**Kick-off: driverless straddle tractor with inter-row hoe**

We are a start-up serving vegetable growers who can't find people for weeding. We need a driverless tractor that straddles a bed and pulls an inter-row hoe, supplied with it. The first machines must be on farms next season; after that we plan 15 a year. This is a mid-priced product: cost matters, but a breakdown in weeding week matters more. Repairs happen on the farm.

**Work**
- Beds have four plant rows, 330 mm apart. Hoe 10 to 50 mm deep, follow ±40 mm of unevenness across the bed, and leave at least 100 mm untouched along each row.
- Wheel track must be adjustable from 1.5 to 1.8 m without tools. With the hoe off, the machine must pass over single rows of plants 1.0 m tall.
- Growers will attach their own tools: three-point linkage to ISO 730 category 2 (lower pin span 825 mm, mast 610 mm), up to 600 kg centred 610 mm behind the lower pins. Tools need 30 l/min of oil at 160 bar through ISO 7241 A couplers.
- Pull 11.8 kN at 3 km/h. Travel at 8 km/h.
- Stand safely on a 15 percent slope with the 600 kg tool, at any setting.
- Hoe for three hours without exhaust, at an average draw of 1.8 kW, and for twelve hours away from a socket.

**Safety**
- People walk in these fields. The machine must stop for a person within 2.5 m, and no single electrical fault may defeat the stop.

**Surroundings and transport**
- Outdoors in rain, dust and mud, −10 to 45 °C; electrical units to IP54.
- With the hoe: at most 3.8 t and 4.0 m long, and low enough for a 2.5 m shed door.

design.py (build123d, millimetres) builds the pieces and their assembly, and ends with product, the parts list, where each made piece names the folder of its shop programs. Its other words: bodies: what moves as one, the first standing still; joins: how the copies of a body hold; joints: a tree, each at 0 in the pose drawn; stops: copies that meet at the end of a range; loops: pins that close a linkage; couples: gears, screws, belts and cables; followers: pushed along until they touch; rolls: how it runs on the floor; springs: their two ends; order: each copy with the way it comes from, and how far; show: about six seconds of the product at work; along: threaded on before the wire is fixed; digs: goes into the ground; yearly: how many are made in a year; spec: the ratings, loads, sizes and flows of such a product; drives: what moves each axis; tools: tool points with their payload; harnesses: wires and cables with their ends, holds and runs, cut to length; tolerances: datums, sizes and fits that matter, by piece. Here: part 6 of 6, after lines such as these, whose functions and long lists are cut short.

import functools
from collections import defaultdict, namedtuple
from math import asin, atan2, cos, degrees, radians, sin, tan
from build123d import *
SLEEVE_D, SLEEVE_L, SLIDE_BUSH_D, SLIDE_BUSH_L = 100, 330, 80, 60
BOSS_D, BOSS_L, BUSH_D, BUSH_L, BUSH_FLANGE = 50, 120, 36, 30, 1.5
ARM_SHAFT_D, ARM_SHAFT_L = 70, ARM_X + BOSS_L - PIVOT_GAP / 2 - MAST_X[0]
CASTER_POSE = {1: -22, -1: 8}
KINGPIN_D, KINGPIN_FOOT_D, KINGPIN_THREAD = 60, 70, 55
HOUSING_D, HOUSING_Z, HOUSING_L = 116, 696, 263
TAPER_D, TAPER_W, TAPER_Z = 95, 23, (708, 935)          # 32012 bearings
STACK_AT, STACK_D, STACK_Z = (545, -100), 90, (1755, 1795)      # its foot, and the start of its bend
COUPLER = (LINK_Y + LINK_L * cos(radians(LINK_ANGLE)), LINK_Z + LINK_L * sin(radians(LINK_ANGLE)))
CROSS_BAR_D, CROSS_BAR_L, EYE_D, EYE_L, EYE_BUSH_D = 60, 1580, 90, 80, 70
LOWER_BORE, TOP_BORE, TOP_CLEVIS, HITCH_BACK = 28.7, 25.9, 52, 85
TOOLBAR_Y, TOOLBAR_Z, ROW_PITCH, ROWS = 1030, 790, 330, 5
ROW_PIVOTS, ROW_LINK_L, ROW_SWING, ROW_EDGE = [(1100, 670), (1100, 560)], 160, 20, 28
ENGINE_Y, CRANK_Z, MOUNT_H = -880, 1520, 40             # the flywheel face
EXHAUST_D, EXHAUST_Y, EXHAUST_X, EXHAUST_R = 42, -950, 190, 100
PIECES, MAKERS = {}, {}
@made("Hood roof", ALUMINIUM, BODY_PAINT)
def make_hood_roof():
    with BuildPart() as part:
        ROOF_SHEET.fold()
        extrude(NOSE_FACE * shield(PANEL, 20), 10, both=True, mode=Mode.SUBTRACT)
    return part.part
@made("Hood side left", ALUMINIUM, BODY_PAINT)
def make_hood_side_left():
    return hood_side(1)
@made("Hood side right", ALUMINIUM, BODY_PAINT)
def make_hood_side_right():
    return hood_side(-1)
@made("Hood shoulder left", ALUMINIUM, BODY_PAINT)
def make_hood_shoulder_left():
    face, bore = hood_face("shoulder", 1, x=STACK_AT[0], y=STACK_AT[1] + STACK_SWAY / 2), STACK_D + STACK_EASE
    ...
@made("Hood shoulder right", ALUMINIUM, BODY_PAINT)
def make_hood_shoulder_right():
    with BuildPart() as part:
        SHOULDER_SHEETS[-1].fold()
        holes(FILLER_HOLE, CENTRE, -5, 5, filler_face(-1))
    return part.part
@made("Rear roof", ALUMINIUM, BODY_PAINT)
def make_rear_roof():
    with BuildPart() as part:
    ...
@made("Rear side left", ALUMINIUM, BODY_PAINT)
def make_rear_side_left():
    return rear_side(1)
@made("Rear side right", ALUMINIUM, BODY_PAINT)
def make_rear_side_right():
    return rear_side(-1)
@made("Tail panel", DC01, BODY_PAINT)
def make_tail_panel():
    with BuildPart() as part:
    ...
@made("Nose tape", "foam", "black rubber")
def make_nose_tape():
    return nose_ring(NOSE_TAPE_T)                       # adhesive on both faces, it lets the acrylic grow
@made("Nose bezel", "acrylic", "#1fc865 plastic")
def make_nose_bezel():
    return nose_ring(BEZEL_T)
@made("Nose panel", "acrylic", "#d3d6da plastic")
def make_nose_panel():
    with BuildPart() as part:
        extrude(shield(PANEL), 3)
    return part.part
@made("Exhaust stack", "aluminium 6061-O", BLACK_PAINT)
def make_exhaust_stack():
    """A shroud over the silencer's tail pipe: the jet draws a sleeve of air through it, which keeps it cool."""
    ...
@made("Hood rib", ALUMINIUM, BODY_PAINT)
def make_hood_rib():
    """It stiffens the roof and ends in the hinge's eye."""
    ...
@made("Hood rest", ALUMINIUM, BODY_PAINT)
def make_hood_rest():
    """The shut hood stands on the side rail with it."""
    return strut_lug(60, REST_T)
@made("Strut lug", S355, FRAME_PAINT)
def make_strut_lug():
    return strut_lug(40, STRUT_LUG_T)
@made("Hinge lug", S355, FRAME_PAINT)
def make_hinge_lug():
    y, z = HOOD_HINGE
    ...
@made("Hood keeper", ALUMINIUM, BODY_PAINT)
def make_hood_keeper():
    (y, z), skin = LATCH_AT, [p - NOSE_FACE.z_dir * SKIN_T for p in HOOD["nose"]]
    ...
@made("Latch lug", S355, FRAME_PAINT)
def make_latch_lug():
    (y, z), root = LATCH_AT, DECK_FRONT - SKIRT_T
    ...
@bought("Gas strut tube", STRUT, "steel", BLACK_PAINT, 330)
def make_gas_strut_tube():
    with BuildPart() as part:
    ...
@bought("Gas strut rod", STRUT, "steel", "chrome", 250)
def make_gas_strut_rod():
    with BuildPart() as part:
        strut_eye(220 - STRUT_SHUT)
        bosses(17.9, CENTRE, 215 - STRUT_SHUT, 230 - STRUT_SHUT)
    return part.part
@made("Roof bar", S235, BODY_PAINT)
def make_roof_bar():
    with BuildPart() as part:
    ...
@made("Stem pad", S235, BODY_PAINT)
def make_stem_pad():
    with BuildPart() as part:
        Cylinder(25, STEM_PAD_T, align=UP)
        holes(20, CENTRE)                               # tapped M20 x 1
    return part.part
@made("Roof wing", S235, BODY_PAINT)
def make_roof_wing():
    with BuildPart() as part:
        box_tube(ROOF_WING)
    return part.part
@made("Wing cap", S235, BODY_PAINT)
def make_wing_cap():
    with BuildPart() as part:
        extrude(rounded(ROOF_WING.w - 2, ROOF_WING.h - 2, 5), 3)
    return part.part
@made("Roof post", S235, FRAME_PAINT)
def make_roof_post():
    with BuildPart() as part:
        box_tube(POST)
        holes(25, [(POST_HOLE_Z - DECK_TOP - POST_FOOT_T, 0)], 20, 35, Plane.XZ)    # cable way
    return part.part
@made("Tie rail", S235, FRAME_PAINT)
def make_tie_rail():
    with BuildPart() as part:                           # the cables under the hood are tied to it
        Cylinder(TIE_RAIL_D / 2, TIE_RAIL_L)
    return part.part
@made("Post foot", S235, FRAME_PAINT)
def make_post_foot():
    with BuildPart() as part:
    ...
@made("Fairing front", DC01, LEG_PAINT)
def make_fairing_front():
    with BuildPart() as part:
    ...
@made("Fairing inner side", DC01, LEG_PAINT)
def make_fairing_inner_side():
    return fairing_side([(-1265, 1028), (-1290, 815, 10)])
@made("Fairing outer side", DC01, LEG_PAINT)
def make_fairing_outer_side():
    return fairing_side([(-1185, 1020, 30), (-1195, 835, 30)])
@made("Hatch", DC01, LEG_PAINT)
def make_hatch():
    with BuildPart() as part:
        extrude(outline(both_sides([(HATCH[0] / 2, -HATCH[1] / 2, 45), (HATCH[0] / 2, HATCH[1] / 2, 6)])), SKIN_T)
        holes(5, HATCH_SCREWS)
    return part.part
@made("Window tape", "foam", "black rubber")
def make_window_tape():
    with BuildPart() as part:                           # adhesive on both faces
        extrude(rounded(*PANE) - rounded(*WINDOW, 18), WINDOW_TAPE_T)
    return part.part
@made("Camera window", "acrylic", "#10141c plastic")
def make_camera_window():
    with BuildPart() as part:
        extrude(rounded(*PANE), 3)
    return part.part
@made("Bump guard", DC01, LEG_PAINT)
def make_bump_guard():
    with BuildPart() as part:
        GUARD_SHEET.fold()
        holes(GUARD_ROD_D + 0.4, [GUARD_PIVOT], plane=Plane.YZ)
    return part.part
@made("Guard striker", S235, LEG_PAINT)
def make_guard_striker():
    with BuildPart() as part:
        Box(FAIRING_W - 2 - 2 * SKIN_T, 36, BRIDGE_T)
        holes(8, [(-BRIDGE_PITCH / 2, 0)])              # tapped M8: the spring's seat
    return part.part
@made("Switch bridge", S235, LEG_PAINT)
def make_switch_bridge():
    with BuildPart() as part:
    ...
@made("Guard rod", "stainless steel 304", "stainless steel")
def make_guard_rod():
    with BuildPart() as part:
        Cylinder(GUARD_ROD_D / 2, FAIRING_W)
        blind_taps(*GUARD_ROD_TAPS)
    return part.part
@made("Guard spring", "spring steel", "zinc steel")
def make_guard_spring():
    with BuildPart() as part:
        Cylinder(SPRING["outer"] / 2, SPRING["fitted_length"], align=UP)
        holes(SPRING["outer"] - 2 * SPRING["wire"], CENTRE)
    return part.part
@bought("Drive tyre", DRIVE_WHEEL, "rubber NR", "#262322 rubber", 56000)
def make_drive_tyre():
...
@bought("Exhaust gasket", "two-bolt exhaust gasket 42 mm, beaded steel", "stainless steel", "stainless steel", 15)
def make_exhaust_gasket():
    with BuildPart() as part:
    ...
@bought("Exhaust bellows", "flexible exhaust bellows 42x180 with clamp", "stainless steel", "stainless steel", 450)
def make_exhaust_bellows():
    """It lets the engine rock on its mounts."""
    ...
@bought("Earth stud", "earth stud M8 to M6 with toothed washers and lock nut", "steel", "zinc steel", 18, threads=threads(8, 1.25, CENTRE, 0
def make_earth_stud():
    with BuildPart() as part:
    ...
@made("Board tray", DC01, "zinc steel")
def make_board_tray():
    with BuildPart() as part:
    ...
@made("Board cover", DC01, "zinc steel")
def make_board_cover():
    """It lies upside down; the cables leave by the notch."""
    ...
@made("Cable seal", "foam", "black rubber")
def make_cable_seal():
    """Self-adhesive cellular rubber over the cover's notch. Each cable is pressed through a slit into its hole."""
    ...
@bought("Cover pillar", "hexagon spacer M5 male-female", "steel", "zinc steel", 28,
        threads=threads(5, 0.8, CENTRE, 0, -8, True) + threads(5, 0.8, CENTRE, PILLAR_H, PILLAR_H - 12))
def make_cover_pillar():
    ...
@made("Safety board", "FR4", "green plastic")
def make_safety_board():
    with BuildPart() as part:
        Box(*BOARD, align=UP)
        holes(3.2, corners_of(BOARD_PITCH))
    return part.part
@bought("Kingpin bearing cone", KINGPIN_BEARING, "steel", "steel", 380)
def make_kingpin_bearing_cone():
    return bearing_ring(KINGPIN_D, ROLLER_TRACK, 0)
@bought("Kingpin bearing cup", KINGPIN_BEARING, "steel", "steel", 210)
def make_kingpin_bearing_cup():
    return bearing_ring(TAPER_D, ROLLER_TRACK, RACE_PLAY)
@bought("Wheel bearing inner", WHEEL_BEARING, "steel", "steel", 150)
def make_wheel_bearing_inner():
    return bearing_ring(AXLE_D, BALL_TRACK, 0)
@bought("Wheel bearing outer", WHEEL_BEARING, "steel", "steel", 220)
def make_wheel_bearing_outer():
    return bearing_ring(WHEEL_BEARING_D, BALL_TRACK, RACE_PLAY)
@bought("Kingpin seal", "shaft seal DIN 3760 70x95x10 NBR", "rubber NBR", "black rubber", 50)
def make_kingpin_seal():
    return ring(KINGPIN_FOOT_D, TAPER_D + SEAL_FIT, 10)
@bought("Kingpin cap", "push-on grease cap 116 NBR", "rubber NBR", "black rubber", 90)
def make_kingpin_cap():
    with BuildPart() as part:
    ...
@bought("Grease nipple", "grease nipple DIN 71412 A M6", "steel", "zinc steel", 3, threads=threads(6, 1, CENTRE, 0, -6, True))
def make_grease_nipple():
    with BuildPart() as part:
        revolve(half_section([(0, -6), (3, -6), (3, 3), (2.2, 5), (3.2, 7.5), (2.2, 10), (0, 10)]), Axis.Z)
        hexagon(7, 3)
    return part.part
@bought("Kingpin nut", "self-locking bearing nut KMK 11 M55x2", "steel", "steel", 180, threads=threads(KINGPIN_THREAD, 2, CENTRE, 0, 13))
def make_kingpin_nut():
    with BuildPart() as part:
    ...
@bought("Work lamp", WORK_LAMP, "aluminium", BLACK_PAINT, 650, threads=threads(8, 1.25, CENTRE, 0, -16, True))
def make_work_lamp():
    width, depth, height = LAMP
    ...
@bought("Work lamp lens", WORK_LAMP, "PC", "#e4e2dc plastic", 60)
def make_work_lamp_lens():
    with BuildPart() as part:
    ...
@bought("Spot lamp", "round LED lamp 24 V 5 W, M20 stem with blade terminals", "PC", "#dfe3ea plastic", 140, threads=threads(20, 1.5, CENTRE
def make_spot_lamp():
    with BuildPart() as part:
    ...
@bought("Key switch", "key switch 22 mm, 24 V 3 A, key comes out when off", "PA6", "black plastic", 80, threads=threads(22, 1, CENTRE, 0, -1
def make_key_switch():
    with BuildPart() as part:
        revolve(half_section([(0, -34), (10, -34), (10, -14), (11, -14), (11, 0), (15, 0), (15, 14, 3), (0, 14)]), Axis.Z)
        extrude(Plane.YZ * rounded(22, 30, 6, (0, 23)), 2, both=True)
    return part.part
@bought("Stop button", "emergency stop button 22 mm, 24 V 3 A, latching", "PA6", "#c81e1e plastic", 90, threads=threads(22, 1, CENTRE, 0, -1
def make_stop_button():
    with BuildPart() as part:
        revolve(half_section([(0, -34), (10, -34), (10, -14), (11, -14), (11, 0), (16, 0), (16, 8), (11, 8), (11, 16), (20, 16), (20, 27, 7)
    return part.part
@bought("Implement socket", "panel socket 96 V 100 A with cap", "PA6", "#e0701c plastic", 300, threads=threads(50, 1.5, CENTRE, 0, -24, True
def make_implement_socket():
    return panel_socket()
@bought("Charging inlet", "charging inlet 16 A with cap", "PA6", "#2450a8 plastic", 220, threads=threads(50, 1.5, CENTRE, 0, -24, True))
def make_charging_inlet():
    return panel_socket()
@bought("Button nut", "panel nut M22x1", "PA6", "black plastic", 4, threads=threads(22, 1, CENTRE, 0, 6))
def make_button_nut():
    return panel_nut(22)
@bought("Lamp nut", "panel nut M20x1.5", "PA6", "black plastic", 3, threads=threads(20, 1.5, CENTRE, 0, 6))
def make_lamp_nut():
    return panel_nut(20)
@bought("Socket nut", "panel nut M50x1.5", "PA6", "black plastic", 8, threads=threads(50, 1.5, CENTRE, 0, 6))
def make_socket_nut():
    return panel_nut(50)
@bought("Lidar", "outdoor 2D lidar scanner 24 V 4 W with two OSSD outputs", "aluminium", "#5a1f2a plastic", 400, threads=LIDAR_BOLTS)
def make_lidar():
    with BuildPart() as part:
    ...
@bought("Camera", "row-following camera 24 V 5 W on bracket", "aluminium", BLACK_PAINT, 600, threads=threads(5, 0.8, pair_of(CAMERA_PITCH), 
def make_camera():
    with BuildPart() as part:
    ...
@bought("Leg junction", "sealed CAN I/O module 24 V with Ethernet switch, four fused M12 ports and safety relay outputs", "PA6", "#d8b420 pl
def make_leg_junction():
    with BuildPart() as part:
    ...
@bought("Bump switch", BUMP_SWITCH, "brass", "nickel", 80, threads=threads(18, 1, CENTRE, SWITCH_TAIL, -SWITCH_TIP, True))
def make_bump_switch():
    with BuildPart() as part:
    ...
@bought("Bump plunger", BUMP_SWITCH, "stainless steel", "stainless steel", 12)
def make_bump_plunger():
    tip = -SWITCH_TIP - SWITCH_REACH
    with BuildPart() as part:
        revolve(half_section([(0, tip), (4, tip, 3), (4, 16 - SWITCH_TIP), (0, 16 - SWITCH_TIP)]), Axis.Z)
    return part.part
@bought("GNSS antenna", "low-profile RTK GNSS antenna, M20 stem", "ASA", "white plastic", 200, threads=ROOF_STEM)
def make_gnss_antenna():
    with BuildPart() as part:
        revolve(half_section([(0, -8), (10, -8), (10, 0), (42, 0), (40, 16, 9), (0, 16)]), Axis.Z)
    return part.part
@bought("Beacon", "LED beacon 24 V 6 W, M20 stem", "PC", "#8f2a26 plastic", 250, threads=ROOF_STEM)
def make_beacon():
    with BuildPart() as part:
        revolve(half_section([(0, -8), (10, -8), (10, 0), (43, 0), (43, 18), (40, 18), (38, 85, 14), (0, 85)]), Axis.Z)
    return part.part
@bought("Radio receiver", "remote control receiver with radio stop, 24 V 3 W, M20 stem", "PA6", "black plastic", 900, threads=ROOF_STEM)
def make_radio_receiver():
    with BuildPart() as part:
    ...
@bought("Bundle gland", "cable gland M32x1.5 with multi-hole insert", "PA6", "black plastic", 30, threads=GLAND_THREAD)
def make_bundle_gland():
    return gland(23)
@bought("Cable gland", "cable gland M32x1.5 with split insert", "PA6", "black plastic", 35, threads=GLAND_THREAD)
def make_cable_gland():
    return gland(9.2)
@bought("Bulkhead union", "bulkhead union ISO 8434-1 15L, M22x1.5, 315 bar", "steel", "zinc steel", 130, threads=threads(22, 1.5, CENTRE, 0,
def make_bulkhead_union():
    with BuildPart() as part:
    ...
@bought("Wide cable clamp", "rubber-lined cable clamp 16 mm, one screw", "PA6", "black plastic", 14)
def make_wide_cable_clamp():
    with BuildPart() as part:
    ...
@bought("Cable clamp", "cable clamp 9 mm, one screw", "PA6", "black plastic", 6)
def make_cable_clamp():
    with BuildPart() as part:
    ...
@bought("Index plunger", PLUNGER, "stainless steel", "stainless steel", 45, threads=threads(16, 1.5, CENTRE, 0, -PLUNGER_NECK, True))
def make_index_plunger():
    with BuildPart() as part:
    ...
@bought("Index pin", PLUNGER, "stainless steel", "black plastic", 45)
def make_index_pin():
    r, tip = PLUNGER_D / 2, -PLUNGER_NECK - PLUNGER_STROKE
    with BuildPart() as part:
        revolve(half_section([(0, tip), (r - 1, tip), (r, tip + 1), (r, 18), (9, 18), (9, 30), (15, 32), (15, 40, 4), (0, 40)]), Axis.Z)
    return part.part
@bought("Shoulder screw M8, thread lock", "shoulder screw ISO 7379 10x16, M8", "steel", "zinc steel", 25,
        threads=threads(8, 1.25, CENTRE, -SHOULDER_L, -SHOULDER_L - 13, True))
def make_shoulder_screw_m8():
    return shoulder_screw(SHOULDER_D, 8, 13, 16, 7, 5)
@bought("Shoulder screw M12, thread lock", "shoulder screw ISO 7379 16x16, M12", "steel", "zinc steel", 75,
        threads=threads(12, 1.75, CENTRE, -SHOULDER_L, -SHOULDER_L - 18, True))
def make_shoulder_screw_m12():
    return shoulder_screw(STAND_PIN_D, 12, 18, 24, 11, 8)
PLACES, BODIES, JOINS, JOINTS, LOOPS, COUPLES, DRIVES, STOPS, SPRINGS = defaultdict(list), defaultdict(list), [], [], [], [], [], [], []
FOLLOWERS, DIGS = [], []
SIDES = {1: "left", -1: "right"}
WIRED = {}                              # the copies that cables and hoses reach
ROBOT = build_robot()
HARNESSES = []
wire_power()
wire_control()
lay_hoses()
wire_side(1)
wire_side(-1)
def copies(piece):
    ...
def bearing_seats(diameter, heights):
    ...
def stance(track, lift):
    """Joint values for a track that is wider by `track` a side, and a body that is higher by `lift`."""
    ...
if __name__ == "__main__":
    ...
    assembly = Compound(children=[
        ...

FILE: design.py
        *copies("Hood shoulder left"),  # Hood shoulder left
        *copies("Hood shoulder right"),  # Hood shoulder right
        *copies("Rear roof"),  # Rear roof
        *copies("Rear side left"),  # Rear side left
        *copies("Rear side right"),  # Rear side right
        *copies("Tail panel"),  # Tail panel
        *copies("Nose tape"),  # Nose tape
        *copies("Nose bezel"),  # Nose bezel
        *copies("Nose panel"),  # Nose panel
        *copies("Exhaust stack"),  # Exhaust stack
        *copies("Hood rib"),  # Hood rib
        *copies("Hood rest"),  # Hood rest
        *copies("Strut lug"),  # Strut lug
        *copies("Hinge lug"),  # Hinge lug
        *copies("Hood keeper"),  # Hood keeper
        *copies("Latch lug"),  # Latch lug
        *copies("Gas strut tube"),  # Gas strut tube
        *copies("Gas strut rod"),  # Gas strut rod
        *copies("Roof bar"),  # Roof bar
        *copies("Stem pad"),  # Stem pad
        *copies("Roof wing"),  # Roof wing
        *copies("Wing cap"),  # Wing cap
        *copies("Roof post"),  # Roof post
        *copies("Tie rail"),  # Tie rail
        *copies("Post foot"),  # Post foot
        *copies("Fairing front"),  # Fairing front
        *copies("Fairing inner side"),  # Fairing inner side
        *copies("Fairing outer side"),  # Fairing outer side
        *copies("Hatch"),  # Hatch
        *copies("Window tape"),  # Window tape
        *copies("Camera window"),  # Camera window
        *copies("Bump guard"),  # Bump guard
        *copies("Guard striker"),  # Guard striker
        *copies("Switch bridge"),  # Switch bridge
        *copies("Guard rod"),  # Guard rod
        *copies("Guard spring"),  # Guard spring
        *copies("Drive tyre"),  # Drive tyre
        *copies("Drive rim"),  # Drive rim
        *copies("Wheel disc"),  # Wheel disc
        *copies("Caster tyre"),  # Caster tyre
        *copies("Caster rim"),  # Caster rim
        *copies("Deck"),  # Deck
        *copies("Belly weight left"),  # Belly weight left
        *copies("Belly weight right"),  # Belly weight right
        *copies("Side rail"),  # Side rail
        *copies("Spine"),  # Spine
        *copies("Cross tube"),  # Cross tube
        *copies("Engine bearer"),  # Engine bearer
        *copies("Belly tray"),  # Belly tray
        *copies("Radiator baffle"),  # Radiator baffle
        *copies("Baffle skirt"),  # Baffle skirt
        *copies("Filler post"),  # Filler post
        *copies("Heat shield"),  # Heat shield
        *copies("Hitch bay"),  # Hitch bay
        *copies("Bay wall"),  # Bay wall
        *copies("Track rod"),  # Track rod
        *copies("Lug"),  # Lug
        *copies("Slide sleeve"),  # Slide sleeve
        *copies("Pivot boss"),  # Pivot boss
        *copies("Slide bush"),  # Slide bush
        *copies("Pivot bush"),  # Pivot bush
        *copies("Clevis pin"),  # Clevis pin
        *copies("Pivot pin"),  # Pivot pin
        *copies("Arm pin"),  # Arm pin
        *copies("Shaft pin"),  # Shaft pin
        *copies("Row pin"),  # Row pin
        *copies("Lower hitch pin"),  # Lower hitch pin
        *copies("Top hitch pin"),  # Top hitch pin
        *copies("Linch pin"),  # Linch pin
        *copies("Mast left"),  # Mast left
        *copies("Mast right"),  # Mast right
        *copies("Mast head"),  # Mast head
        *copies("Mast foot"),  # Mast foot
        *copies("Mast rib"),  # Mast rib
        *copies("Yoke"),  # Yoke
        *copies("Front yoke"),  # Front yoke
        *copies("Outer cheek"),  # Outer cheek
        *copies("Inner cheek"),  # Inner cheek
        *copies("Knuckle cap"),  # Knuckle cap
        *copies("Shaft strap"),  # Shaft strap
        *copies("Ram boss"),  # Ram boss
        *copies("Ram stay"),  # Ram stay
        *copies("Mast rod"),  # Mast rod
        *copies("Carrier plate"),  # Carrier plate
        *copies("Arm tube"),  # Arm tube
        *copies("Arm tube cap"),  # Arm tube cap
        *copies("Arm side"),  # Arm side
        *copies("Arm shaft"),  # Arm shaft
        *copies("Arm crank"),  # Arm crank
        *copies("Arm cover"),  # Arm cover
        *copies("Level link"),  # Level link
        *copies("Head cheek"),  # Head cheek
        *copies("Head bulkhead"),  # Head bulkhead
        *copies("Head collar"),  # Head collar
        *copies("Weight plate"),  # Weight plate
        *copies("Leg weight"),  # Leg weight
        *copies("Kingpin housing"),  # Kingpin housing
        *copies("Kingpin"),  # Kingpin
        *copies("Fork half left"),  # Fork half left
        *copies("Fork half right"),  # Fork half right
        *copies("Fork crown"),  # Fork crown
        *copies("Front axle"),  # Front axle
        *copies("Axle boss"),  # Axle boss
        *copies("Front hub"),  # Front hub
        *copies("Lower link side"),  # Lower link side
        *copies("Link eye"),  # Link eye
        *copies("Eye bush"),  # Eye bush
        *copies("Top link side"),  # Top link side
        *copies("Top link web"),  # Top link web
        *copies("Cross bar"),  # Cross bar
        *copies("Coupler ear"),  # Coupler ear
        *copies("Coupler apex"),  # Coupler apex
        *copies("Coupler bridge"),  # Coupler bridge
        *copies("Coupler tongue"),  # Coupler tongue
        *copies("Coupler leg"),  # Coupler leg
        *copies("Hoe ear"),  # Hoe ear
        *copies("Headstock plate"),  # Headstock plate
        *copies("Headstock stay"),  # Headstock stay
        *copies("Toolbar"),  # Toolbar
        *copies("Toolbar cap"),  # Toolbar cap
        *copies("Parking leg"),  # Parking leg
        *copies("Row clamp"),  # Row clamp
        *copies("Row plate"),  # Row plate
        *copies("Row head"),  # Row head
        *copies("Row head cap"),  # Row head cap
        *copies("Row stem"),  # Row stem
        *copies("Gauge wheel arm"),  # Gauge wheel arm
        *copies("Gauge wheel"),  # Gauge wheel
        *copies("Gauge axle"),  # Gauge axle
        *copies("Row bracket"),  # Row bracket
        *copies("Row link"),  # Row link
        *copies("Row carrier"),  # Row carrier
        *copies("Shank"),  # Shank
        *copies("Shank shoe"),  # Shank shoe
        *copies("Sweep"),  # Sweep
        *copies("Gearbox spindle"),  # Gearbox spindle
        *copies("Gearbox hub"),  # Gearbox hub
        *copies("Wheel nut"),  # Wheel nut
        *copies("Gearbox sun"),  # Gearbox sun
        *copies("Motor stator"),  # Motor stator
        *copies("Motor rotor"),  # Motor rotor
        *copies("Brake"),  # Brake
        *copies("Brake hub"),  # Brake hub
        *copies("Encoder"),  # Encoder
        *copies("Lift barrel"),  # Lift barrel
        *copies("Lift rod"),  # Lift rod
        *copies("Hitch barrel"),  # Hitch barrel
        *copies("Hitch rod"),  # Hitch rod
        *copies("Track barrel"),  # Track barrel
        *copies("Track piston rod"),  # Track piston rod
        *copies("Arm barrel"),  # Arm barrel
        *copies("Arm rod"),  # Arm rod
        *copies("Valve block left"),  # Valve block left
        *copies("Valve block right"),  # Valve block right
        *copies("Service valves"),  # Service valves
        *copies("Traction battery"),  # Traction battery
        *copies("Contactor box"),  # Contactor box
        *copies("Inverter"),  # Inverter
        *copies("Rectifier"),  # Rectifier
        *copies("Converter"),  # Converter
        *copies("Charger"),  # Charger
        *copies("Starter battery"),  # Starter battery
        *copies("Fuel tank"),  # Fuel tank
        *copies("Computer"),  # Computer
        *copies("Header tank"),  # Header tank
        *copies("Filler neck"),  # Filler neck
        *copies("Hydraulic unit"),  # Hydraulic unit
        *copies("Radiator"),  # Radiator
        *copies("Diesel engine"),  # Diesel engine
        *copies("Generator"),  # Generator
        *copies("Engine mount"),  # Engine mount
        *copies("Silencer"),  # Silencer
        *copies("Exhaust pipe"),  # Exhaust pipe
        *copies("Exhaust flange"),  # Exhaust flange
        *copies("Exhaust gasket"),  # Exhaust gasket
        *copies("Exhaust bellows"),  # Exhaust bellows
        *copies("Earth stud"),  # Earth stud
        *copies("Board tray"),  # Board tray
        *copies("Board cover"),  # Board cover
        *copies("Cable seal"),  # Cable seal
        *copies("Cover pillar"),  # Cover pillar
        *copies("Safety board"),  # Safety board
        *copies("Kingpin bearing cone"),  # Kingpin bearing cone
        *copies("Kingpin bearing cup"),  # Kingpin bearing cup
        *copies("Wheel bearing inner"),  # Wheel bearing inner
        *copies("Wheel bearing outer"),  # Wheel bearing outer
        *copies("Kingpin seal"),  # Kingpin seal
        *copies("Kingpin cap"),  # Kingpin cap
        *copies("Grease nipple"),  # Grease nipple
        *copies("Kingpin nut"),  # Kingpin nut
        *copies("Work lamp"),  # Work lamp
        *copies("Work lamp lens"),  # Work lamp lens
        *copies("Spot lamp"),  # Spot lamp
        *copies("Key switch"),  # Key switch
        *copies("Stop button"),  # Stop button
        *copies("Implement socket"),  # Implement socket
        *copies("Charging inlet"),  # Charging inlet
        *copies("Button nut"),  # Button nut
        *copies("Lamp nut"),  # Lamp nut
        *copies("Socket nut"),  # Socket nut
        *copies("Lidar"),  # Lidar
        *copies("Camera"),  # Camera
        *copies("Leg junction"),  # Leg junction
        *copies("Bump switch"),  # Bump switch
        *copies("Bump plunger"),  # Bump plunger
        *copies("GNSS antenna"),  # GNSS antenna
        *copies("Beacon"),  # Beacon
        *copies("Radio receiver"),  # Radio receiver
        *copies("Bundle gland"),  # Bundle gland
        *copies("Cable gland"),  # Cable gland
        *copies("Bulkhead union"),  # Bulkhead union
        *copies("Wide cable clamp"),  # Wide cable clamp
        *copies("Cable clamp"),  # Cable clamp
        *copies("Index plunger"),  # Index plunger
        *copies("Index pin"),  # Index pin
        *copies("Shoulder screw M8, thread lock"),  # Shoulder screw M8, thread lock
        *copies("Shoulder screw M12, thread lock"),  # Shoulder screw M12, thread lock
        *copies("Button screw M5x10, thread lock"),  # Button screw M5x10, thread lock
        *copies("Thin nut M24x1.5, thread lock"),  # Thin nut M24x1.5, thread lock
        *copies("Hex bolt M16x50, thread lock"),  # Hex bolt M16x50, thread lock
        *copies("Cap screw M8x170, thread lock"),  # Cap screw M8x170, thread lock
        *copies("Cap screw M6x55, thread lock"),  # Cap screw M6x55, thread lock
        *copies("Cap screw M4x10, thread lock"),  # Cap screw M4x10, thread lock
        *copies("Hex bolt M20x50, thread lock"),  # Hex bolt M20x50, thread lock
        *copies("Cap screw M8x140, thread lock"),  # Cap screw M8x140, thread lock
        *copies("Hex bolt M12x45, thread lock"),  # Hex bolt M12x45, thread lock
        *copies("Hex bolt M16x40, thread lock"),  # Hex bolt M16x40, thread lock
        *copies("Hex bolt M14x25, thread lock"),  # Hex bolt M14x25, thread lock
        *copies("Hex bolt M12x25, thread lock"),  # Hex bolt M12x25, thread lock
        *copies("Hex bolt M12x30, thread lock"),  # Hex bolt M12x30, thread lock

        *copies("Hex bolt M10x25, thread lock"),  # Hex bolt M10x25, thread lock
        *copies("Hex bolt M8x20, thread lock"),  # Hex bolt M8x20, thread lock
        *copies("Standoff M3x10"),  # Standoff M3x10
        *copies("Pan screw M3x6"),  # Pan screw M3x6
        *copies("Nut M8, thread lock"),  # Nut M8, thread lock
        *copies("Tapping screw 4.2x9.5"),  # Tapping screw 4.2x9.5
        *copies("Button screw M8x16, thread lock"),  # Button screw M8x16, thread lock
        *copies("Nut M16, thread lock"),  # Nut M16, thread lock
        *copies("Cap screw M8x16, thread lock"),  # Cap screw M8x16, thread lock
        *copies("Countersunk screw M8x20, thread lock"),  # Countersunk screw M8x20, thread lock
        *copies("Hex bolt M16x30, thread lock"),  # Hex bolt M16x30, thread lock
        *copies("Thin nut M16x1.5, thread lock"),  # Thin nut M16x1.5, thread lock
        *copies("Hex bolt M12x150, thread lock"),  # Hex bolt M12x150, thread lock
    ])

product = {
    "name": "Trektor autonomous hybrid straddle tractor robot with inter-row hoe",
    "yearly": 15,
    "pieces": PIECES,
    "bodies": {"carrier left": BODIES["carrier left"], **BODIES},
    "joins": JOINS,                                     # "glue" is the adhesive of foam tape, a linch pin's "clamp" its spring ring
    "joints": JOINTS,
    "loops": LOOPS,
    "couples": COUPLES,
    "followers": FOLLOWERS,
    "stops": STOPS,
    "springs": SPRINGS,
    # The track changes only while it rolls. The inverters ramp at 1 m/s2; their peak is for draft, which acts at the ground.
    "drives": DRIVES,                                   # a cylinder's "brake" is its load-holding valve; the hitch's two move as one axis
    "rolls": {"along": [0, -1, 0], "wheels": [[f"{kind} wheel {name}", WIRED[f"{kind} tyre", side]] for kind in ("drive", "front") for side, name in SIDES.items()]},
    # With the hoe it tips backward at 21 degrees, and the casters stay down to 12.8 kN at the tyres: the drives give 11.5, the brakes 7.8.
    # With 600 kg on the hitch the casters carry 475 kg, and it stands on 16 percent.
    "tools": [{"on": "Cross bar-1", "at": [0, COUPLER[0] + HITCH_BACK + 610, COUPLER[1]], "payload_kg": 600}],
    "digs": DIGS,
    "tolerances": {
        "Kingpin": bearing_seats(KINGPIN_D, [z + 10 - KINGPIN_Z for z in TAPER_Z]),
        **{name: bearing_seats(PINS[name].d, [20]) for name in ("Clevis pin", "Pivot pin", "Arm pin")},
        "Kingpin housing": bearing_seats(KINGPIN_HOUSING[3], [z + 10 - HOUSING_Z - HOUSING_L / 2 for z in TAPER_Z]),
        "Front axle": bearing_seats(AXLE_SEAT, [k * (AXLE_COLLAR + 10) for k in (-1, 1)]),
        "Slide sleeve": bearing_seats(SLIDE_BUSH_D, [k * (SLEEVE_L / 2 - 10) for k in (-1, 1)]),
        "Pivot boss": bearing_seats(BUSH_D, [k * (BOSS_L / 2 - 10) for k in (-1, 1)]),
        "Arm shaft": bearing_seats(BUSH_D, [k * (ARM_SHAFT_L / 2 - 10) for k in (-1, 1)]),
        "Link eye": bearing_seats(EYE_BUSH_D, [0]),
        "Front hub": bearing_seats(FRONT_HUB[3], [k * (AXLE_COLLAR + 10) for k in (-1, 1)]),
    },
    "harnesses": HARNESSES,
    "order": ROBOT.steps,
    "show": [
        {"move": {"hitch left": 28, "roll": 175, **{f"swivel {name}": -CASTER_POSE[side] for side, name in SIDES.items()}}, "seconds": 1.2},
        *[{"move": {"roll": 175 * step, **stance(40 * k, 50 * k)}, "seconds": 0.4, "steady": True} for step, k in enumerate((1, 2, 3, 4, 3, 2, 1, 0), 2)],
        {"move": {"hitch left": -6.3}, "seconds": 1.2},
        {"move": {"hitch left": -11.6, **{f"row {row + 1} upper links": ROW_SWING for row in range(ROWS)}}, "seconds": 0.4},
        {"move": {"roll": 2800}, "seconds": 2, "steady": True},
    ],
    "spec": {
        "grams": 3150000,                               # 3000 kg for the tractor, and an estimated 150 kg for the hoe
        "volts": 96, "watts": 1800, "run_hours": 3,     # the mean draw, and the time between two starts of the diesel
        "ip": 54,                                       # of the sealed units; hoods and fairings only shed rain
        "use": "vehicle, outdoor", "celsius": [-10, 45],
        "loads": [{"on": "Toolbar-1", "newtons": 11800, "way": [0, 1, 0]}],
        # Oil, fuel and coolant run in the hoses under "harnesses".
        "flows": [{"of": "exhaust gas", "bar": 0.1, "in": [EXHAUST_X + 10, EXHAUST_Y, CRANK_Z], "out": [*STACK_AT, STACK_Z[0] - 20], "bore": EXHAUST_D - 4}],
    },
}
